A facade cleaning firm washes glass, render, roofs and solar panels with its own crews, and builds its aircraft in its own workshop. Lifts and scaffolding cost more than many of the jobs earn. The firm needs a hose-fed cleaning quadcopter: pump and water stay on the ground, and the aircraft carries the nozzle and the filled hose up the wall.

Two people carry it from a van and set it down on paving, often askew. It works in its own spray, with detergent, outdoors between 0 and 40 °C. A damaged drive must be changed on site with hand tools, without taking the frame apart. The crews already own 44.4 V chargers, supply hoses ending in a 12 mm quick coupling with a 30 mm sleeve, and four 8 mm guard rods that fit round the front rotors.

| Need | Target or limit |
|---|---|
| Number built | 30 a year |
| Hose and water carried | 10 kg |
| Take-off mass, all included | below 25 kg |
| Full thrust | at least 1.6 times take-off weight |
| Hover with full hose | at least 8 minutes a charge |
| Water | 15 L/min at 200 bar |
| Size in the van | 1,350 wide, 1,500 long, 600 mm high |
| Pull of the hose | 100 N down |
| Carrying by the rear hand hold | 90 N up |
| Skewed landing | 200 N across the aircraft at one foot |
| Knock on the nozzle | 100 N rearward |
| Parts cost, without battery and avionics | about €6,000 |
| Tooling for the type | at most €2,000 |

**Design reasoning**

**1. Thrust and reaction come first.** At 25 kg each rotor carries 25 × 9.81 / 4 = 61 N. I design for 112 N a rotor at 5,000 rpm, an estimate to be proved on a thrust stand. The jet pushes back with 0.25 kg/s × 200 m/s = 50 N, and a 100 N knock while spraying adds to it, so the nozzle's mounting sees 150 N.

**2. Large rotors, folded for the van.** I choose 27 inch propellers, 684 mm across. Loaded hover takes about 1.9 N m at 3,700 rpm, or 2.9 kW for four. At an assumed 82% efficiency that is 81 A from 44.4 V. Four fifths of a 14 Ah pack then lasts 8.3 minutes. A 22 inch rotor needs about 27/22 times the power and falls to 6.8 minutes, which misses the target. A 16 Ah pack would last 9.5 minutes, but it weighs 4.2 kg instead of 3.7 and would bring the take-off mass to 25.2 kg even without guard rods.

With motor axes at ±380 mm, rigid propellers span up to 1,444 mm. They fit the van only if each is tied at a suitable angle, with blades left sticking out past the frame. Folding arms would put a hinge where the bending is greatest. Folding blades need only a small pivot, so the blades fold inward along fixed arms into foam holders.

**3. Decks cut round the rotor discs.** I put the nozzle ahead of the discs, so that its tip is nearer the wall than the blades. The discs reach 722 mm forward, and the tip is at 802 mm. Plain decks above and below the blades would block their air. Instead two decks, 120 mm apart, form a cross with concave edges of 362 mm radius about the motor axes. The blades clear them by 20 mm. This leaves necks only 36 mm wide.

**4. Thin sheet, doubled where it is narrow.** Carbon sheet of equal mass would be stiffer, but costs more to buy and cut at this size. The price aim decides for 1.5 mm 7075-T6. Each deck is a centre plate lapped with a nose plate and two outriggers, so the necks are 3 mm thick. Thirty-eight standoffs tie the decks.

The tail needs its own doubler. Lifting 90 N at the middle of the grip, 100 mm behind the last standoffs, gives 9 N m. The single sheet, 27.6 mm wide between its holes, would see 870 MPa, above its yield of about 500. With the doubler, 20.4 mm of double sheet sees about 290 MPa.

**5. Arms that slide out.** Each arm is a 30 × 1.5 mm carbon tube in two split clamps 72 mm apart. Full thrust bends it with 112 N × 377 mm = 42 N m at the outer clamp, or 46 MPa. The skewed landing is worse: 43 N m vertically and 51 N m sideways combine to 67 N m, or 74 MPa. An aluminium sleeve backs the tube inside the clamps.

Arms bolted through both decks would be simpler, but changing one would mean opening the frame. Here two cheeks tie only the upper clamp halves. The clamp screws can be slackened from below and the arm drawn out with the decks in place.

**6. One pod for motor, controller and leg.** A milled housing grips the tube's end and carries the motor. Its finned bottom plate cools the speed controller in the downwash and takes the leg's M12 stud. A separate leg bracket would add mass. In return the fins must carry 200 N × 262 mm = 52 N m, so they radiate from the leg's boss.

**7. Direct drive.** A 150 rpm/V motor gives 0.064 N m/A. Hover needs 1.9 N m against 2.5 rated. Full thrust needs 3.5 N m, or 55 A, against 4.4 N m and 70 A peak. A reducer would add parts that must be kept dry. The lower of the two 6900 bearings takes the 112 N of axial lift; the controller is rated at 80 A.

At 5,000 rpm a 48 g blade with its centre of mass 144 mm out pulls with about 1.9 kN. Hub and strap share that pull through an 8 mm steel bush. Two disc springs hold a folded blade by friction.

**8. Water below, electrics sealed above.** The supply hose hangs from an eye 80 mm behind centre. Its 10 kg there offset the heavy nose. The inlet elbow's axis lies 31 mm below the belly, leaving 16 mm for fingers round the coupling's sleeve. The high-pressure hose runs outside the electrics bay, under the belly, and rises through the nose.

The bay is one closed wall with grommets, gaskets and a membrane vent. The battery's tray is the lid of its 146 mm hatch. Current passes a sealed plug, a 150 A fuse and a main switch that first precharges the bus. Power and signal leads run inside the arms, with 70 mm of slack.

**Making thirty a year without moulds**
- Decks, doublers and cheeks: laser-cut 7075, flat, with no bends. Edges are broken and anodised.
- Clamps, pods, heat sinks, hubs, nozzle post and elbow: milled 6061, with pocket corners a cutter can reach.
- Standoffs, leg plugs, hinge bushes and nozzle fittings: turned.
- Cover, tray, bay wall, grip and socket blocks: powder-printed PA12, with 1.2 mm shells, 1.6 mm loaded walls and outlets for powder in closed blocks.
- Gaskets: cut from foam sheet. Blade holders: routed foam.
- Bought: carbon tubes, blades, motors, controllers, battery, avionics, hose, cock and jet.

**Assembly and service**
1. Bond the nose plate and doubler to the lower deck; add outriggers, standoffs and socket blocks.
2. Fit and pressure-test the water line before the power board goes in.
3. Bed the bay wall in sealant; fit the power board, saddles and slack caps.
4. Build each arm aside, slide it in, level its motor and tighten.
5. Wire socket, fuse and switch under the upper deck on the bench, then close with it.
6. Bolt the leads down through the hatch; fit avionics, tray, battery and cover.
7. Check motor directions before fitting hubs and blades.

To change an arm, remove cover, battery, tray and avionics deck, unplug the arm through the hatch, take out its root screw, slacken four clamp screws and draw it out.

**Check against the brief**

| Target | Verdict |
|---|---|
| 30 a year | Not shown: no process needs a mould, but the hours for each aircraft must be worked out against the workshop's |
| 10 kg carried, below 25 kg | Missed together, by the weight of the guard rods. The pieces and leads add up to about 14.7 kg empty, still to be weighed and 0.9 kg over the budget of 13.8 kg. With 10 kg that is 24.7 kg, which leaves 0.3 kg for the guard rods. Four solid glass-fibre rods of about 1.1 m would weigh 0.4 kg and make it 25.1 kg, so the crews' rods must be weighed, and if they are that heavy the frame must lose at least 0.2 kg. Until that is settled the hose load is held to 9.8 kg |
| Thrust 1.6 times weight | Missed until a larger fuse is in: 1.6 times the weight already draws about 81 A × 1.6^1.5 = 164 A at 44.4 V, and more as the pack empties, through 150 A. The rotors should give 448 N / 245 N = 1.8, to be tested |
| 8 minutes | To be tested; 8.3 expected |
| 15 L/min at 200 bar | To be tested; a size 05 tip should pass about 16 L/min at 200 bar, and the bought water fittings are rated at 250 bar or more |
| Van size | Met: 1,200 × 1,332 × 525 mm, blades folded and guard rods off |
| Hose, 100 N | To be tested at the eye in the single lower sheet |
| Rear hold, 90 N | Strength by calculation 290 MPa; to be tested. The tail may bend about 22 mm |
| Foot, 200 N | To be tested. The tube sees 74 MPa in bending, and the clamps must also hold 43 N m of twist |
| Nozzle, 100 N | The post sees 12 MPa, or 17 MPa with the jet on; the whole nose is to be tested |
| Drive change on site | To be tested; the decks stay on |
| Spray, 0 to 40 °C | To be tested; the bay is gasketed and the speed controllers are potted. Resistance to detergent isn't shown: the firm must name its product, to be checked against anodised aluminium, nylon and seals |
| 44.4 V, coupling, guard rods | Met in voltage and diameters: 12-cell pack, 12 mm plug, 8.2 mm sockets. The rods' reach from socket to socket is to be tested |
| Cost and tooling | Not costed; served by laser-cut sheet, printed nylon and bought tubes. Parts and jigs must be priced before release |

Weak spots, all still open:
- The standoffs don't triangulate the decks. I expect the lowest frame vibrations at 14 to 16 Hz, which the flight controller's tuning must respect. If a vibration test shows that it can't, the decks need diagonal ties.
- A foot load straight across an arm twists the pod with 61 N m, about the estimated grip of its pinch screws. The side screw must then help, but its hold in the 1.5 mm tube wall is still to be worked out; if it falls short, the collar needs a third pinch screw.
- Full thrust draws 4 × 55 = 220 A through a 150 A fuse, so it can last only seconds. If it blows in flight all four rotors stop, so a fuse rated above 220 A must take its place, in a larger holder for which the bay must find room, and plug and leads be tested at that current. On a half-spent pack it also leaves little voltage in hand, so the thrust stand must run at that voltage too.
- The guard rods have no rated impact load. A rod that breaks or bends too far lets the blades hit the wall and can bring the aircraft down, so the flight controller must limit the approach to a speed at which rods and sockets keep the blades clear in a bump test, which is still to be made.

The model that follows still has the 150 A fuse, and its guard rods are unproven. I won't release it for flight before the fuse is changed, plug and leads have passed at 220 A, the bump test has set the approach speed, and the frame's vibration and the pods' grip are settled. Any weight the frame must lose holds up only work with the full 10 kg of hose.

design.py (build123d, millimetres) builds the pieces and their assembly, and ends with product, the parts list, where each made piece names the folder of its shop programs. Its other words: bodies: what moves as one, the first standing still; joins: how the copies of a body hold; joints: a tree, each at 0 in the pose drawn; stops: copies that meet at the end of a range; cables: drawn only; order: each copy with the way it comes from, and how far; show: about six seconds of the product at work; yearly: how many are made in a year; spec: the ratings, loads, sizes and flows of such a product; drives: what moves each axis; tools: tool points with their payload; balances: it walks, flies, swims or balances. Part 1 of 3:

FILE: design.py
"""Hose-fed facade cleaning quadcopter, parked with its blades folded. The nose points to +y."""
import math

from build123d import *


# ---- Layout
MOTOR_XY = 380                      # motor axes, from the centre along x and y
MOTOR_R = MOTOR_XY * math.sqrt(2)
ARMS = {"front right": 45, "front left": 135, "rear left": 225, "rear right": 315}
ARM_Z = 306                         # axis of the arm tubes
SHEET = 1.5
DECK_Z = 400                        # top of the upper plate
GAP = 120                           # clear between the centre plates
ROOF_Z = DECK_Z - SHEET             # underside of the upper plate, top of its nose and outriggers
FLOOR_Z = ROOF_Z - GAP              # top of the lower plate, underside of its nose and outriggers
BELLY_Z = FLOOR_Z - SHEET           # underside of the lower plate
LAP_LOW, LAP_HIGH = FLOOR_Z + SHEET, ROOF_Z - SHEET         # the standoffs stand between these
LAP_GAP = LAP_HIGH - LAP_LOW
CLEAR = {3: 3.4, 4: 4.5, 5: 5.3, 6: 6.6}                    # clearance holes
PITCH = {3: 0.5, 4: 0.7, 5: 0.8, 6: 1, 8: 1.25, 12: 1.75}
G14, G14_PITCH, G14_CORE = 13.157, 1.337, 11.8      # G1/4 pipe thread, ISO 228
SMA, SMA_PITCH = 6.35, 0.706        # 1/4-36 UNS of a coaxial bulkhead
LEAD_IN, RELIEF = 0.5, 3.15         # chamfer of bores and spigots; width of a thread's relief
INSERT_D, INSERT_L, INSERT_HOLE, INSERT_BOSS = 5.6, 8, 9.5, 10      # the hole and boss that a heat-set insert M4 asks for

# ---- Plates
BAY_R = 362                         # the concave edges, about the motor axes
NECK = MOTOR_XY - BAY_R             # half the width of a neck
BRANCH_END, WING_END = 520, 528     # the centre plates end here, lapped on nose and outriggers
LAP_START, LOW_LAP_START = 330, 250
TONGUE_START, TONGUE_HALF = 146, 35                 # the nose plates run on to the bay, bonded to the centre plates
NOSE_ROWS, WING_ROWS, LAP_HALF = (345, 377, 405, 505), (355, 388, 418, 515), 9
LAP_BOLTS = (262, 290)
TAIL_END, TAIL_HALF, TAIL_R, TAIL_ROWS = 525, 21, 11, (345, 365)
DOUBLER, DOUBLER_HALF = (240, 480), 16              # bonded inside each tail, for carrying by the grip
GRIP_START, GRIP_OUT, GRIP_IN, GRIP_LIP = 400, 4.5, 4, 3
TIP_X, TIP_HALF, TIP_KNEE, TIP_POST = 600, 36, 555, (569, -37)
BLOCK_X, BLOCK_BACK, BLOCK_SCREWS = 530, -4, ((557, 40), (585, 10))
NOSE_Y, NOSE_HALF = 768, 385
NOSE_OPENINGS = ((160, 722, 50), (58, 642, 56), (0, 576, 56))       # x, y, diameter
NOSE_POSTS = ((240, 738), (140, 668), (77, 713), (19, 618))
SOCKET_X, SOCKET_SCREWS = 324, ((334, 754), (376, 748.5), (376, 761.5))
GUARD_D, GUARD_HALF, GUARD_DEEP = 8.2, 25, 32       # sockets of the 8 mm guard rods
BLOCK_MOUTH, SOCKET_MOUTH = (581.5, 47.5), (NOSE_HALF, 755)
GUARD_LOCK, GUARD_SEAT, GUARD_KEY = 16, 13, 7       # a set screw across each socket: from the mouth, its insert from the axis, its way in
WALL, SKIN = 1.6, 1.2               # printed walls under load; printed shells
STANDOFF_D, STANDOFF_BORE, STANDOFF_TAP = 8, 3, 12
STANDOFF_SPIGOT, STANDOFF_SEAT, STANDOFF_FLATS = (5.5, 1.2), 5.8, (7, 8)    # spigot, its hole in the plate, spanner flats

# ---- Arms
TUBE_D, TUBE_WALL, TUBE_START, TUBE_L, TUBE_HOLE = 30, 1.5, 80, 412, 4.1
SLEEVE_D, SLEEVE_BORE, SLEEVE_L = 26.7, 25, 88      # keeps the clamps from crushing the tube
CLAMP_RADII = (88, 160)             # the clamps stand inside the bay
CLAMP_W, CLAMP_T, CLAMP_SPLIT, CLAMP_SCREW, CLAMP_TAP, SADDLE_SCREW = 46, 8, 1, 19, 12, 10
CAP_BAR, CAP_WINDOW, CAP_NOTCH = 5, (19, 76), (26, 88)      # side bars; from and to above the tube's axis; width and top between the screws
CHEEK_T, CHEEK_ROWS, CHEEK_EDGE, CHEEK_WINDOW = 1, (25, 70), 5, (44, 28, 12)        # screws above the tube's axis
SADDLE_H, CAP_H = ARM_Z - FLOOR_Z, ROOF_Z - ARM_Z

# ---- Motor pod, about the point where motor and arm axes meet; x points outward
POD_IN, POD_OUT, POD_HALF, POD_LOW, POD_TOP, POD_DECK = -40, 38, 33, -20, 18, 2
SINK_R, POD_R_OUT, POD_TAP = 5, 20, 7
POD_WALL, POD_END, POD_BOSS, POD_CORNER = 1.6, 3, 7, 5.2    # the controller's room: walls, wall at the collar, screw bosses, corners
POD_SCREWS = ((-36, 29), (-36, -29), (34, 14), (34, -14))
SEAT_Z, SEAT_W = POD_TOP + 3, 32    # the motor stands on a raised seat, so that air and water pass its base
SEAT_PILOT, SEAT_RECESS = (21.95, 1.5), (16, 3)             # enters the motor's 22 bore, round the shaft's end
COLLAR_D, COLLAR_END, COLLAR_BORE, CABLE_WAY = 34, -95, 30.1, 25
TUBE_SEAT = TUBE_START + TUBE_L - MOTOR_R
LUG_Y, LUG_HALF, LUG_END, PINCH_Y, PINCH_X = 25.5, 11, -60, 19.5, (-87, -72)    # deep lugs, screwed close to the tube, don't tip into it
SLIT, SLIT_SAW, SLIT_X, SLIT_Y = 1.5, 50, -66, 35
LOCK_X, LOCK_FLAT, LOCK_END = -86, 21, -78                  # side screw that keeps the pod from twisting
WAIST_Y, WAIST_END = COLLAR_D / 2 + 0.3, POD_IN - 2         # behind their screws, lug and ridge are cut back to this
LEAD_R, LEAD_HOLE, LEAD_CIRCLE, AIR_HOLE = 24, 13, 2.9, 11  # the phase leads come down on the arm's side
SINK_IN, SINK_PLATE, SINK_H = -53, 2.5, 24
FINS, FIN_T, FIN_ROOT = 10, 1.5, 3.2                        # they run out from the leg's boss past the screws, and carry its bending
SINK_DRAIN = (-33, 6)               # lets water out of the pod
ESC_X, ESC_W, ESC_H, ESC_SCREWS = (-26, 24), 36, 12, ((16, 10), (16, -10), (-15, 15), (-15, -15))
ESC_STEP_X, ESC_STEP, ESC_SOCKET = 15, 8, (19.5, 11)        # the step has the phase leads' sockets in its face and the lamp's on top
LAMP_L, LAMP_W, LAMP_Z, LAMP_SCREW, LAMP_SEAT = 14, 44, (-17, 7), (13, 2), 5
LENS, LENS_Z, LAMP_BOARD, LAMP_HOLE, LAMP_LEAD = (38, 11, 3), -9.5, (35, 9, 1.6), 10, 2.4       # the hole passes the lead's plug

# ---- Legs
LEG_X, LEG_D, LEG_WALL, LEG_L = -15, 35, 1.5, 184
LEG_STUD, LEG_STUD_L, LEG_FLANGE, LEG_SPIGOT, LEG_HOLLOW = 12, 16, 3, 25, 29
LEG_TIP, LEG_NECK, LEG_FLOOR = 1.2, 9.4, 2          # the plug that screws into the pod
LEG_FIT, PRINT_PLAY = LEG_D - 2 * LEG_WALL - 0.3, 0.5       # room for the bond line: on the turned plug; on printed pieces
LEG_TOP = ARM_Z + POD_LOW - SINK_H
KNEE_Z = LEG_TOP - LEG_FLANGE - LEG_L
SHIN_D, SHIN_WALL, SHIN_L, BUSH_L = 25, 1, 102, 36
FOOT_D, FOOT_H, FOOT_SOLE = 42, 24, 6

# ---- Motor 6218, from its mounting face
MOTOR_D, MOTOR_H, MOTOR_BASE, MOTOR_SCREW_R = 70, 37, 6, 16
STATOR_D, STACK_Z, STACK, SLOTS, POLES = 62, 10, 18, 24, 28
SPIGOT_D, SPIGOT_H, SHAFT_D = 26, 30, 10
BEARING_D, BEARING_W, BEARING_Z = 22, 6, (2, 24)    # 6900-2RS
RING_BORE, BELL_INSIDE = 66.6, 31.5

# ---- Propeller, from the motor's top
HUB_SCREW_R, HUB_FLANGE_D, HUB_FLANGE, HUB_T, HUB_W = 17.5, 44, 3, 14, 18
STRAP_WRAP = 78                     # half the angle of the strap's round ends, between which it swells
HINGE_Y, HINGE_D, FOLD = 28, 8, 2
HINGE_SEAT, HINGE_PLAY, HINGE_FLANGE = 3.5, 0.03, 1.2       # the bush sits in hub and strap, which share the blade's pull of 1.9 kN
WASHER_T, ROOT_T, ROOT_L, STRAP_T = 1, 8.2, 14, 4
DISC_D, DISC_BORE, DISC_T, DISC_H = 16, 8.2, 0.4, 0.9       # disc spring DIN 2093 C
DISC_ROOM = 1.3                     # for two in series, which press with about 130 N: 0.5 short of free, and 0.5 short of flat
STRAP_Z = 2 * WASHER_T + ROOT_T     # above the hub
HINGE_L = HINGE_SEAT + STRAP_Z + STRAP_T + DISC_ROOM
STOP_H, STRAP_EDGE, HUB_PILOT = 8, 0.4, SHAFT_D + 0.02
HUB_POCKET, HUB_FLOOR, HUB_DRAIN = (12, 32), 4, 3
STOP_HALF = round(HINGE_Y - HUB_W / 2 * (1 / math.cos(math.radians(FOLD)) + math.tan(math.radians(FOLD))), 1)
BLADE_ROWS = (                      # from the hinge: leading edge, trailing edge, pitch angle, thickness
    (ROOT_L, 8.8, -8.8, 0, 7.8), (26, 12.5, -17, 12, 6.8), (42, 17, -26, 19, 5.9), (66, 19.5, -29.5, 23, 5.2),
    (110, 20, -26, 16.5, 4.4), (160, 19, -21.5, 12, 3.7), (205, 18, -18, 10, 3.2), (246, 16.5, -15.5, 8.5, 2.8),
    (280, 14, -13.5, 7.5, 2.3), (302, 11, -11.5, 7, 1.9), (314, 6, -9.5, 7, 1.5))
HUB_Z = SEAT_Z + MOTOR_H            # above the arm's axis
BLADE_Z = HUB_Z + HUB_T + WASHER_T + ROOT_T / 2
HOLDER_X, HOLDER_T, HOLDER_HALF, HOLDER_TOP, HOLDER_SHOULDER, HOLDER_R = -246, 20, 48, 93, 60, 27
HOLDER_SLOT, HOLDER_MOUTH, HOLDER_BORE = (74, 6), 21, TUBE_D - 3

# ---- Bay between the plates
BAY_CORNER, BAY_FLAT, BAY_BULGE, BAY_BLEND = 167.5, 30, 166, 12     # its wall: across each arm and half that flat, at the sides, corner radius
BAY_Y = (BAY_CORNER + BAY_FLAT) / math.sqrt(2)
BAY_FLANGE, BAY_GASKET, BAY_ROOM = 4, 3, 2          # foam on the wall's top flange, squeezed by a third
BAY_H = GAP - BAY_ROOM
SIDE_FEET, WALL_FOOT, WALL_RIBS = (187, 42), 3, (12, 62)
ARM_WAY, VENT_Z, VENT_HOLE = 36, 355, 6.4           # hole of an arm's grommet; the membrane vent over the front left arm
WAY_D, WAY_Z, WAY_X, WAY_Y = 10, 384, (-24, -42), 30        # grommets of the nose sensor's leads and the antennas'
HATCH_D = 146                       # under the battery's tray
FUSE, FUSE_Y, FUSE_FOOT, FUSE_SCREW, FUSE_STUD = (48, 22, 24), 84, 4, 29, 15        # hangs under the upper deck
CABLE_CLIPS, CABLE_DROP = (230, 361, 480, 618), 4   # under the upper deck
BOARD_W, BOARD_T, BOARD_HOLE, BOARD_SPACER = 104, 2, 44, 20
BOARD_Z = FLOOR_Z + BOARD_SPACER
BOARD_TOP = BOARD_Z + BOARD_T
TERMINALS = {"plus": (30, -30), "minus": (30, 30), "precharge": (14, -28)}      # on the board, whose x lies along the front right arm
PIN_FIELD = (5, 2.54, 1.45)         # under each battery terminal: press-fit pins in a row, their pitch and their holes
XT60, XT60_PITCH, XT60_SOCKET_L, XT60_REACH = (16, 8.4), 7.2, 17, 15.35
SIGNAL_Y, BOARD_SOCKETS = 17, {"power": (-24, -36), "throttle": (-36, -26), "radio": (-24, -26), "pack": (28, 15)}
VOLTS, HEAVY, MOTOR_LEAD, LEAD = 44.4, 6.5, 4.5, 3  # the pack; across a 10 mm2 lead, a 4 mm2 lead, and a signal or coaxial lead
STACK_R = BOARD_HOLE * math.sqrt(2)
PILLAR, DAMPER, DAMPER_TAP, AVIONICS_D, AVIONICS_SLOT = 30, 15, 6.5, 140, (32, 14, 50)
AVIONICS_Z = BOARD_TOP + PILLAR + DAMPER
UNIT_Z = AVIONICS_Z + SHEET
PILOT, PILOT_SCREWS = (44, 84, 18), (16, 34)        # flight controller
UNIT, UNIT_X, UNIT_SCREW = (28, 50, 14), 40, 18     # positioning receiver and radio
PILOT_PORTS, UNIT_PORT, SOCKET, COAX_D, PLUG_PROUD = (5, 14), 6, (8, 4.5, 3), 4, 2
AERIAL, AERIAL_AT, AERIAL_STUD, AERIAL_PORT = (10, 80), (-115, 30), 8, 14           # the radio's two aerials hang under the belly
SWITCH_X, SWITCH_BUSH, SWITCH_L, SWITCH_STUD, SWITCH_PRECHARGE = 137, 30, 54, 8, -10
SWITCH_SEAL, SWITCH_Z = (44, 1.5), DECK_Z + 1.2     # its black panel seal, squeezed by a fifth
ANTENNA_X, POST_D, POST_H, POST_STUD, POST_STUD_L, POST_BORE = 252, 30, 18, 12, 10, 5
POST_PITCH, POST_RELIEF, POST_NECK, POST_TAP = 1.5, 2, 9.8, 10
ANTENNA_D, ANTENNA_H, ANTENNA_STUD = 27, 54, 8

# ---- Battery and cover
COVER_HALF, COVER_FRONT, COVER_REAR, COVER_LOW, COVER_TOP, BROW, COVER_EDGE = 84, 130, -126, 412, 525, 26, 2
COVER_RIBS, RIB = (-70, 0, 70), 4   # hoops inside the cover, whose feet stand on the tray
THUMB_X, THUMB_Z = 45, 432
TRAY_PLAY, TRAY_WALL_H, SKIRT, SKIRT_NOSE = 0.3, 34, (160, 184), (46, 126)
TRAY_BOSS, TRAY_FOOT, LIMITER_D, LIMITER_L = 12, 8.4, 6, 5
GASKET_T, GASKET_ROOM, GASKET_RIM = 2, 1.35, 1.5    # foam round the hatch, squeezed by a third
TRAY_Z = COVER_LOW + WALL
STRAP_Y, STRAP_W, WEBBING = 28, 20, 1.5
RAIL_W, RAIL_H, RAIL_BRIDGE = 8, 4.5, 2.5           # the pack lies on two rails, and the straps pass under them
PACK, PACK_Y, PACK_Z = (140, 194, 70), -11, TRAY_Z + RAIL_H
PACK_PLAY, PACK_PAD, STOP_W, STOP_RAMP = 3.5, (16, 5), 18, (5, 8)   # at each end: room, foam pads, the stops' width and lead-in
PLUG, PLUG_Y, PLUG_FLANGE, PLUG_SCREW, POLE_X = (24, 12, 22), 112, 5, 16, 4.5
PLUG_Z, COAMING = DECK_Z + 24, 6    # the socket's mouth; the rim that keeps the tray's water from it

# ---- Nose sensor, from the middle of its foot
SENSOR_Y, SENSOR, SENSOR_Z, SENSOR_EYE = 694, (120, 28, 52), 50, 40
SENSOR_FOOT, SENSOR_SCREWS, SENSOR_WAY = (50, 60, 3), (21, -25), 11
WINDOW_D, WINDOW_T, MODULE, LID_SCREW = 22, 2, (26, 16), 15
PAD_W, PAD_T, PAD_ROOM, SENSOR_SPIGOT = 16, 3, 2, 13.5      # foam behind each module; lining of the plate's hole

# ---- Water
NOZZLE_Y, NOZZLE_Z, POST_T, POST_W, POST_BOSS, POST_FOOT, POST_SCREW = 756, 352, 12, 10, 28, (26, 16), 8
NOZZLE_M, NOZZLE_PITCH, NOZZLE_NECK = 18, 1.5, 15.8         # M18 x 1.5 nozzle thread
POST_TAP_L, ELBOW_CROSS = 11, 3.5   # depth of the M4 threads; how far the passages run past each other
HEAD_D, HEAD_AF, HEAD_FLATS, HEAD_L, SHANK_L, WATER_WAY = 25, 22, 10, 18, 32, 6
RING_SEAT = (11, 1.15)              # for an O-ring 8 x 1.5
CAP_D, CAP_L, CAP_ROOM, CAP_THREAD, JET_D, JET_FLANGE = 24, 34, 23, 20.5, 10, 5
CAP_EDGE, CAP_GROOVE, CAP_GROOVES, JET_HOLE = 0.8, (2, 0.6), (5, 10, 15), JET_D + 0.2
JET_AF, JET_PROUD = 8, 4            # a spanner on these flats sets the fan while the cap is tightened
PORT_THREAD, PORT_DEEP, STUD_L, SEAL_T = 11, 13.5, 10, 2
ELBOW, ELBOW_Y, ELBOW_BACK, ELBOW_SCREWS = (32, 33, 22), -325, 11, (11, 14.5)
ELBOW_SPACER = 20                   # leaves a finger's room round the 30 mm sleeve of the supply hose's coupling
WATER_Z = BELLY_Z - ELBOW_SPACER - ELBOW[2] / 2
COCK_L, COCK_THREAD, COCK_GAP = 44, 10, 0.7
HOSE_D, HOSE_BORE, HOSE_HEX, FERRULE_L = 11, 6, 7, 24
CLIP_T, CLIP_ARM, NECK_CLIP = 1.2, 14, (-22, 245)
EYE_Y = -80                         # the supply hose hangs here, where its weight balances the nose

UP, DOWN = (Align.CENTER, Align.CENTER, Align.MIN), (Align.CENTER, Align.CENTER, Align.MAX)
CUT = Mode.SUBTRACT
FLIP = Rot(180, 0, 0)
ABOVE, BELOW, AHEAD, BEHIND, RIGHT, LEFT = [0, 0, 1], [0, 0, -1], [0, 1, 0], [0, -1, 0], [1, 0, 0], [-1, 0, 0]


def polar(r, angle):
    return r * math.cos(math.radians(angle)), r * math.sin(math.radians(angle))


def turned_by(x, y, angle):
    c, s = polar(1, angle)
    return x * c - y * s, x * s + y * c


def both_sides(points):
    return [(s * x, y) for x, y in points for s in ((1, -1) if x else (1,))]


def bay_edge(along):
    """Half the width of a branch, so far from the centre."""
    return MOTOR_XY - math.sqrt(BAY_R ** 2 - (along - MOTOR_XY) ** 2)


WING_LAP = [(x, s * LAP_HALF) for x in WING_ROWS for s in (1, -1)]
NOSE_LAP = both_sides((LAP_HALF, y) for y in NOSE_ROWS)
LAP_POINTS = both_sides(WING_LAP) + NOSE_LAP
TAIL_POINTS = both_sides((LAP_HALF, -y) for y in TAIL_ROWS)
CLAMP_POINTS = [[turned_by(r, s * CLAMP_SCREW, a) for a in ARMS.values() for s in (1, -1)] for r in CLAMP_RADII]
ROOT_POINTS = [polar(CLAMP_RADII[0], a) for a in ARMS.values()]
SIDE_POINTS = both_sides([SIDE_FEET, (SIDE_FEET[0], -SIDE_FEET[1])])
SADDLE_POINTS = [turned_by(r, -SADDLE_SCREW, a) for a in ARMS.values() for r in CLAMP_RADII]
AERIAL_POINTS = [(AERIAL_AT[0], s * AERIAL_AT[1]) for s in (1, -1)]
FUSE_POINTS = both_sides([(FUSE_SCREW, FUSE_Y)])
PLUG_POINTS = both_sides([(PLUG_SCREW, PLUG_Y)])
LOOP_CLIP = (-SIDE_FEET[0], SIDE_FEET[1])
STACK_POINTS = [polar(STACK_R, a) for a in (0, 90, 180, 270)]
SPLICE_POINTS = both_sides((x, 0) for x in LAP_BOLTS)
ELBOW_POINTS = both_sides([(ELBOW_SCREWS[0], ELBOW_Y + ELBOW_SCREWS[1])])
SENSOR_POINTS = [(0, SENSOR_Y + y) for y in SENSOR_SCREWS]
PILOT_POINTS = both_sides([PILOT_SCREWS, (PILOT_SCREWS[0], -PILOT_SCREWS[1])])
UNIT_POINTS = both_sides([(UNIT_X, UNIT_SCREW), (UNIT_X, -UNIT_SCREW)])
MOTOR_POINTS = [polar(MOTOR_SCREW_R, a) for a in (45, 135, 225, 315)]
HUB_POINTS = [polar(HUB_SCREW_R, a) for a in (45, 135, 225, 315)]


# ---- Features that several pieces use
def half_section(*points):
    """A turned piece's section, (radius, z)."""
    with BuildSketch(Plane.XZ) as section:
        Polygon(*points, align=None)
    return section.sketch


def drilled(d, depth):
    """A blind hole down from each location, with the drill's point."""
    Cylinder(d / 2, depth, align=DOWN, mode=CUT)
    with Locations((0, 0, -depth)):
        Cone(0, d / 2, 0.3 * d, align=DOWN, mode=CUT)


def tap_drill_depth(m, depth):
    return round(depth + 3 * PITCH[m])


def tapped(m, depth):
    Cylinder(m / 2, depth, align=DOWN, mode=CUT)
    drilled(m - PITCH[m], tap_drill_depth(m, depth))


def water_port():
    """G1/4 female, down from each location."""
    Cylinder(G14 / 2, PORT_THREAD, align=DOWN, mode=CUT)
    Cylinder(G14_CORE / 2, PORT_DEEP, align=DOWN, mode=CUT)


def holes(points, d):
    with Locations(*points):
        Circle(d / 2, mode=CUT)


def rotor_bays():
    with GridLocations(2 * MOTOR_XY, 2 * MOTOR_XY, 2, 2):
        Circle(BAY_R, mode=CUT)


def insert_boss():
    """For a heat-set insert, down from each location."""
    Cylinder(INSERT_BOSS / 2, INSERT_HOLE + WALL, align=DOWN)
    Cylinder(INSERT_D / 2, INSERT_HOLE, align=DOWN, mode=CUT)


# ---- Plates
def centre_outline():
    flare = MOTOR_XY + math.sqrt(BAY_R ** 2 - (MOTOR_XY - TAIL_HALF) ** 2)
    with BuildSketch() as plan:
        with BuildLine():
            Polyline((0, BRANCH_END), (NECK, BRANCH_END), (NECK, MOTOR_XY))
            RadiusArc((NECK, MOTOR_XY), (MOTOR_XY, NECK), -BAY_R)
            Polyline((MOTOR_XY, NECK), (WING_END, NECK), (WING_END, -NECK), (MOTOR_XY, -NECK))
            RadiusArc((MOTOR_XY, -NECK), (TAIL_HALF, -flare), -BAY_R)
            Polyline((TAIL_HALF, -flare), (TAIL_HALF, -TAIL_END), (0, -TAIL_END))
            mirror(about=Plane.YZ)
        make_face()
        fillet(plan.vertices().filter_by(lambda v: abs(v.X) > 1 and v.Y < 1 - TAIL_END), TAIL_R)
        fillet(plan.vertices().filter_by(lambda v: abs(v.X) > 1 and max(abs(v.X), v.Y) > BRANCH_END - 1), 2)
    return plan.sketch


def make_upper_plate():
    with BuildPart() as plate:
        with BuildSketch():
            add(centre_outline())
            holes(LAP_POINTS + TAIL_POINTS + CLAMP_POINTS[0] + CLAMP_POINTS[1], CLEAR[4])
            holes(both_sides([(ANTENNA_X, 0)]), POST_STUD + 0.3)
            holes([(SWITCH_X, 0)], SWITCH_BUSH + 0.3)
            holes(FUSE_POINTS, CLEAR[4])
            holes(PLUG_POINTS, CLEAR[3])
            with Locations((0, PLUG_Y)):
                RectangleRounded(PLUG[0] + 0.6, PLUG[1] + 0.6, 0.8, mode=CUT)
            Circle(HATCH_D / 2, mode=CUT)
        extrude(amount=SHEET)
    return plate.part


def make_lower_plate():
    with BuildPart() as plate:
        with BuildSketch():
            add(centre_outline())
            holes(LAP_POINTS + TAIL_POINTS + CLAMP_POINTS[0] + CLAMP_POINTS[1], CLEAR[4])
            holes(ROOT_POINTS + SIDE_POINTS + STACK_POINTS + SPLICE_POINTS + ELBOW_POINTS + [NECK_CLIP], CLEAR[4])
            holes([(0, EYE_Y)], CLEAR[6])
            holes(SADDLE_POINTS, CLEAR[3])
            holes(AERIAL_POINTS, CLEAR[6])
        extrude(amount=SHEET)
    return plate.part


def nose_outline():
    with BuildSketch() as plan:
        with Locations((0, (NOSE_Y + LAP_START) / 2)):
            Rectangle(2 * NOSE_HALF, NOSE_Y - LAP_START)
        with Locations((0, (LAP_START + TONGUE_START) / 2)):
            Rectangle(2 * TONGUE_HALF, LAP_START - TONGUE_START)
        rotor_bays()
        fillet(plan.vertices(), 4)
        for x, y, d in NOSE_OPENINGS:
            holes(both_sides([(x, y)]), d)
        holes(NOSE_LAP + both_sides(NOSE_POSTS), STANDOFF_SEAT)
        holes(both_sides(SOCKET_SCREWS), CLEAR[4])
    return plan.sketch


def make_upper_nose():
    with BuildPart() as plate:
        with BuildSketch():
            add(nose_outline())
            holes([(0, NOZZLE_Y)] + SENSOR_POINTS, CLEAR[4])
            holes([(0, SENSOR_Y)], SENSOR_SPIGOT + PRINT_PLAY)
        extrude(amount=SHEET)
    return plate.part


def make_lower_nose():
    with BuildPart() as plate:
        with BuildSketch():
            add(nose_outline())
            holes(both_sides([(POST_SCREW, NOZZLE_Y)]) + [NECK_CLIP], CLEAR[4])
        extrude(amount=SHEET)
    return plate.part


def outrigger_outline(start):
    with BuildSketch() as plan:
        with BuildLine():
            Line((start, 0), (start, bay_edge(start)))
            RadiusArc((start, bay_edge(start)), (TIP_KNEE, bay_edge(TIP_KNEE)), -BAY_R)
            Polyline((TIP_KNEE, bay_edge(TIP_KNEE)), (TIP_X, TIP_HALF), (TIP_X, 0))
            mirror(about=Plane.XZ)
        make_face()
        fillet(plan.vertices().filter_by(lambda v: abs(v.Y) > 1), 5)
    return plan.sketch


def make_upper_outrigger():
    """Turned over, it serves the left side; so does the lower one."""
    with BuildPart() as plate:
        with BuildSketch():
            add(outrigger_outline(LAP_START))
            holes([*WING_LAP, TIP_POST], STANDOFF_SEAT)
            holes(BLOCK_SCREWS, CLEAR[4])
        extrude(amount=SHEET)
    return plate.part


def make_lower_outrigger():
    with BuildPart() as plate:
        with BuildSketch():
            add(outrigger_outline(LOW_LAP_START))
            holes([*WING_LAP, TIP_POST], STANDOFF_SEAT)
            holes([*BLOCK_SCREWS, *[(x, 0) for x in LAP_BOLTS]], CLEAR[4])
        extrude(amount=SHEET)
    return plate.part


def make_tail_doubler():
    with BuildPart() as plate:
        with BuildSketch():
            with Locations((0, -sum(DOUBLER) / 2)):
                RectangleRounded(2 * DOUBLER_HALF, DOUBLER[1] - DOUBLER[0], 8)
            holes(TAIL_POINTS, STANDOFF_SEAT)
            holes(ELBOW_POINTS, CLEAR[4])
        extrude(amount=SHEET)
    return plate.part


def make_standoff():
    """Stands on its lower shoulder."""
    (spigot, reach), (across, flats) = STANDOFF_SPIGOT, STANDOFF_FLATS
    with BuildPart() as post:
        with Locations((0, 0, -reach)):
            Cylinder(spigot / 2, LAP_GAP + 2 * reach, align=UP)
        chamfer(post.edges().filter_by(GeomType.CIRCLE), 0.3)
        Cylinder(STANDOFF_D / 2, LAP_GAP, align=UP)
        Hole(STANDOFF_BORE / 2)
        with Locations(Pos(0, 0, LAP_GAP + reach), Pos(0, 0, -reach) * FLIP):
            tapped(4, STANDOFF_TAP)
        with GridLocations(across + STANDOFF_D, 0, 2, 1):
            Box(STANDOFF_D, STANDOFF_D, flats, align=UP, mode=CUT)
    return post.part


def guard_mouths(x, y, angle):
    """The two rod sockets of a block; z points out of each, x toward its set screw."""
    return [Pos(x, y, z) * Rot(0, 0, angle) * Plane.YZ.location for z in (GUARD_HALF, -GUARD_HALF)]


BLOCK_GUARDS, SOCKET_GUARDS = guard_mouths(*BLOCK_MOUTH, 45), guard_mouths(*SOCKET_MOUTH, 0)
GUARD_SCREW = Pos(0, 0, -GUARD_LOCK) * Rot(0, 90, 0)


def guard_sockets(mouths, outline):
    """Tubes and bosses across a hollow block, trimmed to its outline."""
    with Locations(*mouths):
        with Locations((0, 0, 4)):
            Cylinder(GUARD_D / 2 + WALL, GUARD_DEEP + WALL + 4, align=DOWN)
        with Locations(GUARD_SCREW):
            Cylinder(INSERT_BOSS / 2, 40, align=UP)
            Cylinder(INSERT_D / 2, GUARD_SEAT, align=UP, mode=CUT)
            with Locations((0, 0, GUARD_SEAT)):
                Cylinder(GUARD_KEY / 2, 40, align=UP, mode=CUT)
        Cylinder(GUARD_D / 2, 2 * GUARD_DEEP, mode=CUT)
    extrude(outline, amount=LAP_GAP / 2, both=True, mode=Mode.INTERSECT)


def make_end_block():
    """Symmetric about its middle plane, so that one piece serves both sides."""
    with BuildSketch() as plan:
        add(outrigger_outline(BLOCK_X))
        split(bisect_by=Plane((0, BLOCK_BACK), z_dir=(0, 1, 0)))
        fillet(plan.vertices().group_by(Axis.Y)[0], 5)
    outline = plan.sketch
    with BuildPart() as block:
        extrude(outline, amount=LAP_GAP / 2, both=True)
        with BuildSketch():
            add(outline)
            offset(amount=-SKIN)
        extrude(amount=LAP_GAP / 2 - WALL, both=True, mode=CUT)
        for side, end in ((1, Pos(0, 0, LAP_GAP / 2)), (-1, Pos(0, 0, -LAP_GAP / 2) * FLIP)):
            with Locations(end):
                with Locations(*[(x, side * y) for x, y in BLOCK_SCREWS]):
                    insert_boss()
                with Locations((BLOCK_SCREWS[0][0], side * 16)):
                    Cylinder(13, WALL, align=DOWN, mode=CUT)  # lets the powder out
        guard_sockets(BLOCK_GUARDS, outline)
    return block.part


def make_nose_socket():
    with BuildSketch() as plan:
        with Locations((SOCKET_X, NOSE_Y)):
            Rectangle(NOSE_HALF - SOCKET_X, 40, align=(Align.MIN, Align.MAX))
        rotor_bays()
        fillet(plan.vertices(), 4)
    outline = plan.sketch
    with BuildPart() as socket:
        extrude(outline, amount=LAP_GAP / 2, both=True)
        with BuildSketch():
            add(outline)
            offset(amount=-SKIN)
        extrude(amount=LAP_GAP / 2 - WALL, both=True, mode=CUT)
        with Locations((SOCKET_X, SOCKET_SCREWS[0][1], 0)):
            Box(4 * WALL, 14, 70, mode=CUT)  # lets the powder out
        with Locations(*[Pos(x, y, side * LAP_GAP / 2) * Rot(90 - 90 * side, 0, 0) for x, y in SOCKET_SCREWS for side in (1, -1)]):
            insert_boss()
        guard_sockets(SOCKET_GUARDS, outline)
    return socket.part


def make_tail_grip():
    def tail(grow):
        with BuildSketch() as plan:
            with Locations((0, -TAIL_END - grow)):
                RectangleRounded(2 * (TAIL_HALF + grow), 2 * (TAIL_END - GRIP_START), TAIL_R + grow, align=(Align.CENTER, Align.MIN))
        return plan.sketch

    with BuildPart() as grip:
        extrude(tail(GRIP_OUT), amount=SHEET / 2 + GRIP_LIP, both=True)
        extrude(tail(-GRIP_IN), amount=SHEET + GRIP_LIP, both=True, mode=CUT)
        fillet(grip.edges().filter_by(Plane.XY), GRIP_LIP - 0.3)
        extrude(tail(0), amount=(SHEET + PRINT_PLAY) / 2, both=True, mode=CUT)
        split(bisect_by=Plane.XZ.offset(GRIP_START))
    return grip.part


# ---- Bay
def bay_outline(grow=0):
    x, y = turned_by(BAY_CORNER, -BAY_FLAT, 45)
    with BuildSketch() as plan:
        with BuildLine():
            Polyline((0, x), (y, x), (x, y))
            ThreePointArc((x, y), (BAY_BULGE, 0), (x, -y))
            Polyline((x, -y), (y, -x), (0, -x))
            mirror(about=Plane.YZ)
        make_face()
        fillet(plan.vertices().filter_by(lambda v: abs(v.X) > 1), BAY_BLEND)
        if grow:
            offset(amount=grow)
    return plan.sketch


def bay_side(y):
    """The place on the bay's right side that lies so far ahead; z points out of the wall."""
    x, half = turned_by(BAY_CORNER, -BAY_FLAT, 45)
    r = (half ** 2 + (BAY_BULGE - x) ** 2) / (2 * (BAY_BULGE - x))
    return Pos(BAY_BULGE - r, 0) * Rot(0, 0, math.degrees(math.asin(y / r))) * Pos(r, 0) * Plane.YZ.location


ARM_WAYS = [Rot(0, 0, a) * Pos(BAY_CORNER, 0, ARM_Z) * Plane.YZ.location for a in ARMS.values()]
LEAD_WAYS = [*[Pos(x, BAY_Y, WAY_Z) * Rot(-90, 0, 0) for x in WAY_X], *[Pos(0, 0, WAY_Z) * Rot(0, 0, a) * bay_side(WAY_Y) for a in (0, 180)]]
VENT = Pos(0, 0, VENT_Z - ARM_Z) * ARM_WAYS[1]


def make_bay_wall():
    """One closed ring round the arms' clamps and the electrics, bonded to the lower plate."""
    with BuildPart() as wall:
        extrude(bay_outline(), amount=BAY_H)
        for z in (0, BAY_H - WALL):
            with BuildSketch(Plane.XY.offset(z)):
                add(bay_outline(BAY_FLANGE))
            extrude(amount=WALL)
        with BuildSketch():
            with Locations((0, SIDE_FEET[1]), (0, -SIDE_FEET[1])):
                SlotCenterToCenter(2 * SIDE_FEET[0], 12)
            holes(SIDE_POINTS, CLEAR[4])
        extrude(amount=WALL_FOOT)
        with BuildSketch():
            add(bay_outline(-SKIN))
            with Locations(*both_sides((x, s * BAY_Y) for x in WALL_RIBS for s in (1, -1))):
                Rectangle(SKIN, 2 * (SKIN + RIB), mode=CUT)  # ribs
        extrude(amount=BAY_H, mode=CUT)
        for ways, d in ((ARM_WAYS, ARM_WAY), (LEAD_WAYS, WAY_D), ([VENT], VENT_HOLE)):
            with Locations((0, 0, -FLOOR_Z)), Locations(*ways):
                Cylinder(d / 2, 4 * SKIN, mode=CUT)
    return wall.part


def make_bay_gasket():
    with BuildPart() as gasket:
        with BuildSketch():
            add(bay_outline(BAY_FLANGE))
            add(bay_outline(-SKIN), mode=CUT)
        extrude(amount=BAY_GASKET)
    return gasket.part


def make_vent():
    with BuildPart() as vent:
        r = VENT_HOLE / 2
        revolve(half_section((0, 2.5), (4, 2.5), (5, 1.5), (5, 0), (r, 0), (r, -SKIN), (r + 0.4, -SKIN), (r - 0.2, -3), (2.2, -3), (2.2, 1), (0, 1)), Axis.Z)
    return vent.part


def make_main_fuse():
    with BuildPart() as holder:
        Box(*FUSE, align=UP)
        fillet(holder.edges().filter_by(Axis.Z), 3)
        with BuildSketch():
            SlotCenterToCenter(2 * FUSE_SCREW, 11)
            holes(both_sides([(FUSE_SCREW, 0)]), CLEAR[4])
        extrude(amount=FUSE_FOOT)
    return holder.part


def make_cable_clip():
    """Hangs from its adhesive base at z = 0; the leads run along y."""
    with BuildPart() as clip:
        Box(13, 13, 1.2, align=DOWN)
        with BuildSketch(Plane.XZ):
            with Locations((0, -CABLE_DROP)):
                RectangleRounded(2 * LEAD + 3.6, 2 * CABLE_DROP - 1.6, 1.5)
                SlotOverall(2 * LEAD + 1.4, LEAD + 0.8, mode=CUT)
        extrude(amount=3, both=True)
    return clip.part


def make_power_board():
    count, pitch, pin = PIN_FIELD
    with BuildPart() as board:
        with BuildSketch():
            RectangleRounded(BOARD_W, BOARD_W, 6)
            with GridLocations(2 * BOARD_HOLE, 2 * BOARD_HOLE, 2, 2):
                Circle(4.3 / 2, mode=CUT)
            with PolarLocations(BOARD_W / 2 - XT60_REACH, 4), GridLocations(0, XT60_PITCH, 1, 2):
                Circle(2.7 / 2, mode=CUT)  # for the sockets' pins
            with Locations(TERMINALS["plus"], TERMINALS["minus"]), GridLocations(pitch, pitch, count, count):
                Circle(pin / 2, mode=CUT)
        extrude(amount=BOARD_T)
    return board.part


def make_avionics_deck():
    with BuildPart() as deck:
        with BuildSketch():
            Circle(AVIONICS_D / 2)
            holes(STACK_POINTS, CLEAR[4])
            holes(PILOT_POINTS + UNIT_POINTS, CLEAR[3])
            with Locations((0, -AVIONICS_SLOT[2])):
                SlotOverall(*AVIONICS_SLOT[:2], mode=CUT)
            RectangleRounded(28, 50, 8, mode=CUT)
        extrude(amount=SHEET)
    return deck.part


def boxed_unit(size, screws, ports, coax=()):
    """A bought electronics box with M3 holes underneath, and keyed and coaxial sockets in its ends."""
    with BuildPart() as unit:
        Box(*size, align=UP)
        fillet(unit.edges().filter_by(Axis.Z), 3)
        chamfer(unit.edges().group_by(Axis.Z)[-1], 1)
        with Locations(*screws):
            Cylinder(1.5, 5, align=UP, mode=CUT)
        with Locations(*[socket_of(size, x, end) for x in ports for end in (1, -1)]):
            Box(*SOCKET, align=DOWN, mode=CUT)
        for x in coax:
            with Locations(socket_of(size, x, 1), socket_of(size, x, -1)):
                Cylinder(COAX_D / 2, SOCKET[2], align=DOWN, mode=CUT)
    return unit.part


def socket_of(size, x, end):
    """A socket's mouth in the front (1) or rear (-1) of a box; z points out of it."""
    return Pos(x, end * size[1] / 2, size[2] / 2 + 1) * Rot(-90 * end, 0, 0)


def make_signal_plug():
    with BuildPart() as plug:
        Box(SOCKET[0] + 0.03, SOCKET[1] + 0.03, SOCKET[2], align=DOWN)
        chamfer(plug.edges().filter_by(Axis.Z).group_by(Axis.Y)[0], 1)  # the key
        Box(*SOCKET[:2], PLUG_PROUD, align=UP)
    return plug.part


def make_antenna_plug():
    # Slim enough to pass the post's bore
    with BuildPart() as plug:
        Cylinder(COAX_D / 2 + 0.015, SOCKET[2], align=DOWN)
        Cylinder(COAX_D / 2, PLUG_PROUD, align=UP)
    return plug.part


def make_flight_controller():
    return boxed_unit(PILOT, PILOT_POINTS, [s * x for x in PILOT_PORTS for s in (1, -1)])


def make_receiver():
    return boxed_unit(UNIT, [(0, UNIT_SCREW), (0, -UNIT_SCREW)], [-UNIT_PORT], coax=[UNIT_PORT])


def make_radio():
    with BuildPart() as radio:
        add(boxed_unit(UNIT, [(0, UNIT_SCREW), (0, -UNIT_SCREW)], [UNIT_PORT, -UNIT_PORT]))
        with Locations((0, AERIAL_PORT, UNIT[2]), (0, -AERIAL_PORT, UNIT[2])):
            Cylinder(COAX_D / 2, SOCKET[2], align=DOWN, mode=CUT)
    return radio.part


def make_aerial():
    """Hangs from its sealed bulkhead stud."""
    (d, length), r = AERIAL, SMA / 2
    with BuildPart() as aerial:
        revolve(half_section((0, AERIAL_STUD), (r - 0.5, AERIAL_STUD), (r, AERIAL_STUD - 0.5), (r, 0), (d / 2 + 1, 0), (d / 2 + 1, -8), (d / 2, -10),
                             (d / 2 - 1, 1 - length), (d / 2 - 2, -length), (0, -length)), Axis.Z)
    return aerial.part


def make_xt60_socket():
    """Lies on the board with its mouth at x = 0."""
    with BuildPart() as socket:
        with Locations((-XT60_SOCKET_L / 2, 0)):
            Box(XT60_SOCKET_L, *XT60, align=UP)
        with Locations((0, 0, XT60[1] / 2)):
            Box(16, XT60[0] - 2, XT60[1] - 2, mode=CUT)
    return socket.part


def make_xt60_plug():
    with BuildPart() as plug:
        with Locations((4, 0, XT60[1] / 2)):
            Box(8, XT60[0], XT60[1] - 0.4)
        chamfer(plug.edges().filter_by(Axis.X).group_by(Axis.Y)[0], 1)  # the key
        with Locations((-4, 0, XT60[1] / 2)):
            Box(8, XT60[0] - 1.96, XT60[1] - 1.96)
    return plug.part


def make_switch_body():
    with BuildPart() as body:
        revolve(half_section((8.1, -15), (8.1, -11.9), (5.1, -11.9), (5.1, 13), (18, 13), (20, 11), (20, 0), (SWITCH_BUSH / 2, 0), (SWITCH_BUSH / 2, -14),
                             (14, -14), (14, 12 - SWITCH_L), (0, 12 - SWITCH_L), (0, -15)), Axis.Z)
        with Locations(*[(0, s * SWITCH_STUD, 12 - SWITCH_L) for s in (1, -1)]):
            Cylinder(3, 12, align=DOWN)
            Cylinder(5.5, 7, align=DOWN)  # terminal nuts
        with Locations((SWITCH_PRECHARGE, 0, 12 - SWITCH_L)):
            Cylinder(2, 8, align=DOWN)
    return body.part


def make_switch_knob():
    with BuildPart() as knob:
        revolve(half_section((0, -14.8), (8, -14.8), (8, -12), (5, -12), (5, 13.2), (0, 13.2)), Axis.Z)
        with BuildSketch(Plane.XY.offset(13.2)):
            SlotOverall(34, 20, rotation=90)
        extrude(amount=11)
        fillet(knob.edges().group_by(Axis.Z)[-1], 2)
    return knob.part


def make_antenna_post():
    with BuildPart() as post:
        revolve(half_section((0, POST_H), (POST_D / 2 - LEAD_IN, POST_H), (POST_D / 2, POST_H - LEAD_IN), (POST_D / 2, 0), (POST_NECK / 2, 0),
                             (POST_NECK / 2, -POST_RELIEF), (POST_STUD / 2, -POST_RELIEF), (POST_STUD / 2, 1 - POST_STUD_L),
                             (POST_STUD / 2 - 1, -POST_STUD_L), (0, -POST_STUD_L)), Axis.Z)
        with Locations((0, 0, POST_H)):
            tapped(ANTENNA_STUD, POST_TAP)
            Hole(POST_BORE / 2)
    return post.part


def make_antenna():
    with BuildPart() as antenna:
        revolve(half_section((1.6, 0), (1.6, -8), (ANTENNA_STUD / 2, -8), (ANTENNA_STUD / 2, 0), (15.5, 0), (15.5, 3), (ANTENNA_D / 2 + 0.5, 4),
                             (ANTENNA_D / 2, ANTENNA_H - 2), (ANTENNA_D / 2 - 2, ANTENNA_H), (0, ANTENNA_H), (0, 0)), Axis.Z)
    return antenna.part


# ---- Battery and cover
def skirt_outline(grow=0):
    with BuildSketch() as plan:
        RectangleRounded(SKIRT[0] + 2 * grow, SKIRT[1] + 2 * grow, 8 + grow)
    return plan.sketch


def make_tray_gasket():
    with BuildPart() as gasket:
        with BuildSketch():
            add(skirt_outline(GASKET_RIM))
            with Locations(*CLAMP_POINTS[0]):
                Circle(TRAY_BOSS / 2 + GASKET_RIM)
            holes(CLAMP_POINTS[0], TRAY_FOOT + PRINT_PLAY)
            holes(FUSE_POINTS, TRAY_FOOT + PRINT_PLAY)
            Circle(HATCH_D / 2 + 1, mode=CUT)
        extrude(amount=GASKET_T)
    return gasket.part


def make_battery_tray():
    """Its floor and skirt are the hatch's lid, and have no opening over it."""
    front, rear, low = COVER_FRONT - SKIN - TRAY_PLAY, COVER_REAR + SKIN + TRAY_PLAY, COVER_LOW - DECK_Z
    top, (back, rise) = low + WALL, STOP_RAMP
    with BuildPart() as tray:
        with BuildSketch(Plane.XY.offset(GASKET_ROOM)):
            RectangleRounded(*SKIRT_NOSE, 8, align=(Align.CENTER, Align.MIN))  # shields the battery's socket
            offset(amount=-WALL, mode=CUT)
            add(skirt_outline())
            add(skirt_outline(-WALL), mode=CUT)
            with Locations(*[(0, y) for y in (0, CLAMP_POINTS[0][1][1], -CLAMP_POINTS[0][1][1])]):
                Rectangle(SKIRT[0] - WALL, WALL)  # ribs
            with Locations(*CLAMP_POINTS[0]):
                Circle(TRAY_BOSS / 2)
        extrude(amount=low - GASKET_ROOM)
        with Locations(*CLAMP_POINTS[0]):
            Cylinder(TRAY_FOOT / 2, GASKET_ROOM, align=UP)
        with BuildSketch(Plane.XY.offset(low)):
            with Locations((0, (front + rear) / 2)):
                RectangleRounded(2 * (COVER_HALF - SKIN - TRAY_PLAY), front - rear, 2)
        extrude(amount=WALL)
        with Locations((0, PLUG_Y, low)):
            Box(PLUG[0] + 2 * WALL + 2, PLUG[1] + 2 * WALL + 2, WALL + COAMING, align=UP)
            Box(PLUG[0] + 2, PLUG[1] + 2, WALL + COAMING, align=UP, mode=CUT)
        with Locations(*both_sides([((PACK[0] - RAIL_W) / 2, 0)])):
            with Locations((0, (front + rear) / 2, top)):
                Box(RAIL_W, front - rear, RAIL_H, align=UP)
            with Locations((0, STRAP_Y, top), (0, -STRAP_Y, top)):
                Box(RAIL_W, STRAP_W + 1, RAIL_H - RAIL_BRIDGE, align=UP, mode=CUT)
        for way, wall_y in ((1, front), (-1, rear)):
            with Locations((0, wall_y - way * SKIN / 2, top)):
                Box(PACK[0], SKIN, TRAY_WALL_H, align=UP)  # guides the cover
            face = PACK_Y + way * (PACK[1] / 2 + PACK_PLAY)
            stop = [(face, top), (face, top + TRAY_WALL_H - rise), (face + way * back, top + TRAY_WALL_H)]
            for behind, width in (([(y + way * WALL, z) for y, z in stop[::-1]], STOP_W), ([(wall_y, top + TRAY_WALL_H), (wall_y, top)], WALL)):
                with BuildSketch(Plane.YZ.offset(THUMB_X), Plane.YZ.offset(-THUMB_X)):
                    Polygon(*(stop + behind)[::-way], align=None)
                extrude(amount=width / 2, both=True)
        with Locations(*[Pos(x, rear, THUMB_Z - DECK_Z) * Rot(90, 0, 0) for x in (-THUMB_X, THUMB_X)]):
            with Locations((0, 0, TRAY_PLAY - 0.1)):
                insert_boss()
        with Locations(*[(x, y, top) for x, y in CLAMP_POINTS[0]]):
            CounterBoreHole(LIMITER_D / 2, 4.25, top - LIMITER_L)
    return tray.part


def make_battery():
    with BuildPart() as pack:
        Box(*PACK, align=UP)
        fillet(pack.edges(), 3)
    return pack.part

def make_battery_strap():
    with BuildPart() as strap:
        with BuildSketch(Plane.XZ):
            with Locations((0, (PACK[2] - RAIL_BRIDGE) / 2)):
                RectangleRounded(PACK[0] + 2 * WEBBING, PACK[2] + RAIL_BRIDGE + 2 * WEBBING, WEBBING + 0.5)
                RectangleRounded(PACK[0], PACK[2] + RAIL_BRIDGE, 0.5, mode=CUT)
        extrude(amount=STRAP_W / 2, both=True)
        with Locations((20, 0, PACK[2] + WEBBING)):
            Box(14, STRAP_W + 6, 3, align=UP)  # buckle
    return strap.part


def make_battery_socket():
    """Its flange seals against the deck's underside, at z = 0."""
    with BuildPart() as socket:
        Box(*PLUG[:2], PLUG_Z - ROOF_Z, align=UP)
        Box(2 * PLUG_SCREW + 8, PLUG[1] + 8, PLUG_FLANGE, align=DOWN)
        with Locations(*both_sides([(PLUG_SCREW, 0)])):
            Hole(1.5)
        with Locations((0, 0, PLUG_Z - ROOF_Z)):
            Box(PLUG[0] - 3, PLUG[1] - 3, 10, align=DOWN, mode=CUT)
    return socket.part


def make_battery_plug():
    with BuildPart() as plug:
        Box(*PLUG, align=UP)
        chamfer(plug.edges().filter_by(Axis.Z).group_by(Axis.X)[0], 3)  # the key
        Box(PLUG[0] - 2.96, PLUG[1] - 2.96, 10, align=DOWN)
    return plug.part


def cover_body(inset):
    """The cover's shape, so far inside its outer faces."""
    front, top, brow = COVER_FRONT - inset, COVER_TOP - inset, BROW - inset * (2 - math.sqrt(2))
    with BuildPart() as body:
        with BuildSketch(Plane.YZ):
            Polygon((COVER_REAR + inset, COVER_LOW), (front, COVER_LOW), (front, top - brow), (front - brow, top), (COVER_REAR + inset, top), align=None)
        extrude(amount=COVER_HALF - inset, both=True)
        if inset < COVER_EDGE:
            fillet(body.edges().filter_by(lambda edge: edge.center().Z > COVER_LOW + 1), COVER_EDGE - inset)
    return body.part


def make_cover():
    with BuildPart() as cover:
        add(cover_body(0))
        add(cover_body(SKIN), mode=CUT)
        with BuildSketch(*[Plane.XZ.offset(y) for y in COVER_RIBS]):
            with Locations((0, TRAY_Z)):
                RectangleRounded(2 * COVER_HALF - SKIN, COVER_TOP - SKIN / 2 - TRAY_Z, COVER_EDGE, align=(Align.CENTER, Align.MIN))
                Rectangle(2 * COVER_HALF - SKIN, COVER_EDGE, align=(Align.CENTER, Align.MIN))
                Rectangle(2 * (COVER_HALF - SKIN - RIB), COVER_TOP - SKIN - RIB - TRAY_Z, align=(Align.CENTER, Align.MIN), mode=CUT)
        extrude(amount=SKIN / 2, both=True)
        with Locations(*[Pos(x, COVER_REAR, THUMB_Z) * Rot(90, 0, 0) for x in (THUMB_X, -THUMB_X)]):
            Hole(CLEAR[4] / 2, SKIN)
    return cover.part


def make_pack_pad():
    with BuildPart() as pad:
        Box(PACK_PAD[0], *PACK_PAD, align=UP)
    return pad.part


# ---- Nose sensor
def make_sensor_housing():
    """A shield for two sealed modules; water that gets in drains down the leads' way."""
    w, d, h = SENSOR
    face = Plane((0, d / 2, SENSOR_Z), x_dir=(1, 0, 0), z_dir=(0, 1, 0))
    eyes = [(SENSOR_EYE, 0), (-SENSOR_EYE, 0)]
    with BuildPart() as housing:
        with BuildSketch(face):
            RectangleRounded(w, h, 7)
        extrude(amount=-d)
        chamfer(housing.edges().group_by(Axis.Y)[-1], 1.2)
        with BuildSketch():
            with Locations((0, sum(SENSOR_SCREWS) / 2)):
                RectangleRounded(*SENSOR_FOOT[:2], 6)
            holes([(0, y) for y in SENSOR_SCREWS], CLEAR[4])
        extrude(amount=SENSOR_FOOT[2])
        with BuildSketch():
            RectangleRounded(40, 20, 6)
        extrude(amount=SENSOR_Z - h / 2)
        with BuildSketch(face.offset(-2 * WALL)):
            RectangleRounded(w - 2 * WALL, h - 2 * WALL, 7 - WALL)
            with Locations(*eyes):
                Rectangle(MODULE[0] + 2 * WALL, MODULE[0] + 2 * WALL, mode=CUT)
            holes([(LID_SCREW, 0), (-LID_SCREW, 0)], 7)
        extrude(amount=-d, mode=CUT)
        with Locations(face.location):
            with Locations(*eyes):
                Cylinder((WINDOW_D + PRINT_PLAY) / 2, WINDOW_T, align=DOWN, mode=CUT)
                Cylinder(WINDOW_D / 2 - 2.5, d, align=DOWN, mode=CUT)
                with Locations((0, 0, PAD_ROOM + MODULE[1] - d)):
                    Box(MODULE[0] + PRINT_PLAY, MODULE[0] + PRINT_PLAY, d, align=DOWN, mode=CUT)
            with Locations((0, 8, MODULE[1] - d)):
                Box(2 * SENSOR_EYE, 6, d, align=DOWN, mode=CUT)  # for the modules' leads
            with Locations((LID_SCREW, 0, -d), (-LID_SCREW, 0, -d)):
                Cylinder(1.15, 10, align=UP, mode=CUT)
        with Locations((0, 0, -SHEET - 1)):
            Cylinder(SENSOR_SPIGOT / 2, SHEET + 1, align=UP)
            Cylinder(SENSOR_WAY / 2, SENSOR_Z - h / 2 + 2 * WALL + SHEET + 1, align=UP, mode=CUT)
    return housing.part


def make_sensor_lid():
    with BuildPart() as lid:
        with BuildSketch():
            RectangleRounded(SENSOR[0], SENSOR[2], 7)
        extrude(amount=WALL)
        chamfer(lid.edges().group_by(Axis.Z)[-1], 0.8)
        with BuildSketch():
            RectangleRounded(SENSOR[0] - 2 * WALL - 0.5, SENSOR[2] - 2 * WALL - 0.5, 7 - WALL)
            RectangleRounded(SENSOR[0] - 2 * WALL - 3, SENSOR[2] - 2 * WALL - 3, 4, mode=CUT)
        extrude(amount=-WALL)  # spigot
        with Locations((LID_SCREW, 0), (-LID_SCREW, 0)):
            Hole(1.6)
    return lid.part


def make_sensor_module():
    """Camera or lidar, looking along z."""
    with BuildPart() as module:
        Box(MODULE[0], MODULE[0], MODULE[1], align=UP)
        with Locations((0, 0, MODULE[1])):
            Cylinder(7.5, 7, align=UP)
    return module.part


def make_module_pad():
    with BuildPart() as pad:
        Box(PAD_W, PAD_W, PAD_T, align=UP)
    return pad.part


def make_sensor_window():
    with BuildPart() as glass:
        Cylinder(WINDOW_D / 2, WINDOW_T, align=UP)
    return glass.part


# ---- Arm root; a clamp lies in XY with the tube along z
def make_clamp_saddle():
    with BuildPart() as saddle:
        with BuildSketch():
            with Locations((0, -SADDLE_H)):
                Rectangle(CLAMP_W, SADDLE_H - CLAMP_SPLIT / 2, align=(Align.CENTER, Align.MIN))
            Circle(TUBE_D / 2, mode=CUT)
            chamfer(saddle_lips(), 0.5)
        extrude(amount=CLAMP_T / 2, both=True)
        with Locations(Rot(90, 0, 0)):
            with Locations((CLAMP_SCREW, 0), (-CLAMP_SCREW, 0)):
                Hole(CLEAR[4] / 2)
            Hole(2)  # for the screw that clocks the tube and keeps it in
        with Locations(Pos(SADDLE_SCREW, -SADDLE_H) * Rot(90, 0, 0)):
            tapped(3, POD_TAP)
    return saddle.part


def saddle_lips():
    return vertices().filter_by(lambda v: abs(v.Y) < CLAMP_SPLIT and abs(v.X) < TUBE_D / 2 + 1)


def make_clamp_cap():
    with BuildPart() as cap:
        with BuildSketch():
            with Locations((0, CAP_H)):
                Rectangle(CLAMP_W, CAP_H - CLAMP_SPLIT / 2, align=(Align.CENTER, Align.MAX))
            Circle(TUBE_D / 2, mode=CUT)
            chamfer(saddle_lips(), 0.5)
            with Locations((0, CAP_WINDOW[0])):
                for width, top in ((CLAMP_W - 2 * CAP_BAR, CAP_WINDOW[1]), CAP_NOTCH):
                    RectangleRounded(width, top - CAP_WINDOW[0], 3.2, align=(Align.CENTER, Align.MIN), mode=CUT)
        extrude(amount=CLAMP_T / 2, both=True)
        for x in (CLAMP_SCREW, -CLAMP_SCREW):
            with Locations(Pos(x, CAP_H) * Rot(-90, 0, 0), Pos(x, CLAMP_SPLIT / 2) * Rot(90, 0, 0)):
                tapped(4, CLAMP_TAP)
        with Locations(*[Pos(0, y) * Rot(0, 90, 0) for y in CHEEK_ROWS]):
            Hole(1.5)
    return cap.part


def make_root_cheek():
    # A pair ties an arm's two caps into a box, which passes its 42 N m to the decks as pull and push and leaves the split free
    (inner, outer), (low, high) = CLAMP_RADII, CHEEK_ROWS
    with BuildPart() as cheek:
        with BuildSketch():
            with Locations(((inner + outer) / 2, (low + high) / 2)):
                RectangleRounded(outer - inner + 2 * CHEEK_EDGE, high - low + 2 * CHEEK_EDGE, 4)
                RectangleRounded(*CHEEK_WINDOW, mode=CUT)
            holes([(r, y) for r in CLAMP_RADII for y in CHEEK_ROWS], CLEAR[3])
        extrude(amount=CHEEK_T)
    return cheek.part


def tube(d, wall, length):
    with BuildPart() as piece:
        with BuildSketch():
            Circle(d / 2)
            Circle(d / 2 - wall, mode=CUT)
        extrude(amount=length)
    return piece.part


def make_arm_tube():
    """Along z from the root; +x is down. Its two holes are drilled in a jig before it is fitted; their play lets the motor be levelled."""
    with BuildPart() as arm:
        add(tube(TUBE_D, TUBE_WALL, TUBE_L))
        with Locations(Pos(0, 0, CLAMP_RADII[0] - TUBE_START) * Rot(0, 90, 0), Pos(0, 0, MOTOR_R + LOCK_X - TUBE_START) * Rot(90, 0, 0)):
            Cylinder(TUBE_HOLE / 2, TUBE_D, align=UP, mode=CUT)
    return arm.part


def make_root_sleeve():
    with BuildPart() as sleeve:
        revolve(half_section((SLEEVE_BORE / 2, 0), (SLEEVE_D / 2, 0), (SLEEVE_D / 2, SLEEVE_L - LEAD_IN), (SLEEVE_D / 2 - LEAD_IN, SLEEVE_L),
                             (SLEEVE_BORE / 2, SLEEVE_L)), Axis.Z)
        with Locations(Pos(0, 0, CLAMP_RADII[0] - TUBE_START) * Rot(0, 90, 0)):
            Cylinder(CLEAR[4] / 2, TUBE_D, align=UP, mode=CUT)
    return sleeve.part


# ---- Motor pod
def pod_outline(start):
    with BuildSketch() as plan:
        with Locations((start, 0)):
            Rectangle(POD_OUT - start, 2 * POD_HALF, align=(Align.MIN, Align.CENTER))
        fillet(plan.vertices().group_by(Axis.X)[-1], POD_R_OUT)
        if start < POD_IN:
            fillet(plan.vertices().group_by(Axis.X)[0], SINK_R)
    return plan.sketch


def pod_room():
    with BuildSketch() as plan:
        offset(pod_outline(POD_IN), amount=-POD_WALL)
        split(bisect_by=Plane.YZ.offset(POD_IN + POD_END))
        holes(POD_SCREWS, POD_BOSS)
        offset(amount=-POD_CORNER, mode=Mode.REPLACE)
        offset(amount=POD_CORNER)
    return plan.sketch


def collar_section():
    """The slit collar from its end: y and z of the pod lie along x and y."""
    with BuildSketch() as section:
        Circle(COLLAR_D / 2)
        Rectangle(LUG_Y, 2 * LUG_HALF, align=(Align.MIN, Align.CENTER))
        Rectangle(COLLAR_D / 2, COLLAR_D / 2, rotation=135, align=(Align.MIN, Align.MIN))  # ridge for the lock screw's thread
        with Locations((-LOCK_FLAT, 0)):
            Rectangle(COLLAR_D, COLLAR_D, align=(Align.MAX, Align.CENTER), mode=CUT)
        fillet(section.vertices().group_by(Axis.X)[-1], 1)
        fillet(section.vertices().filter_by(lambda v: 0 < v.X < COLLAR_D / 2), 7.2)
    return section.sketch
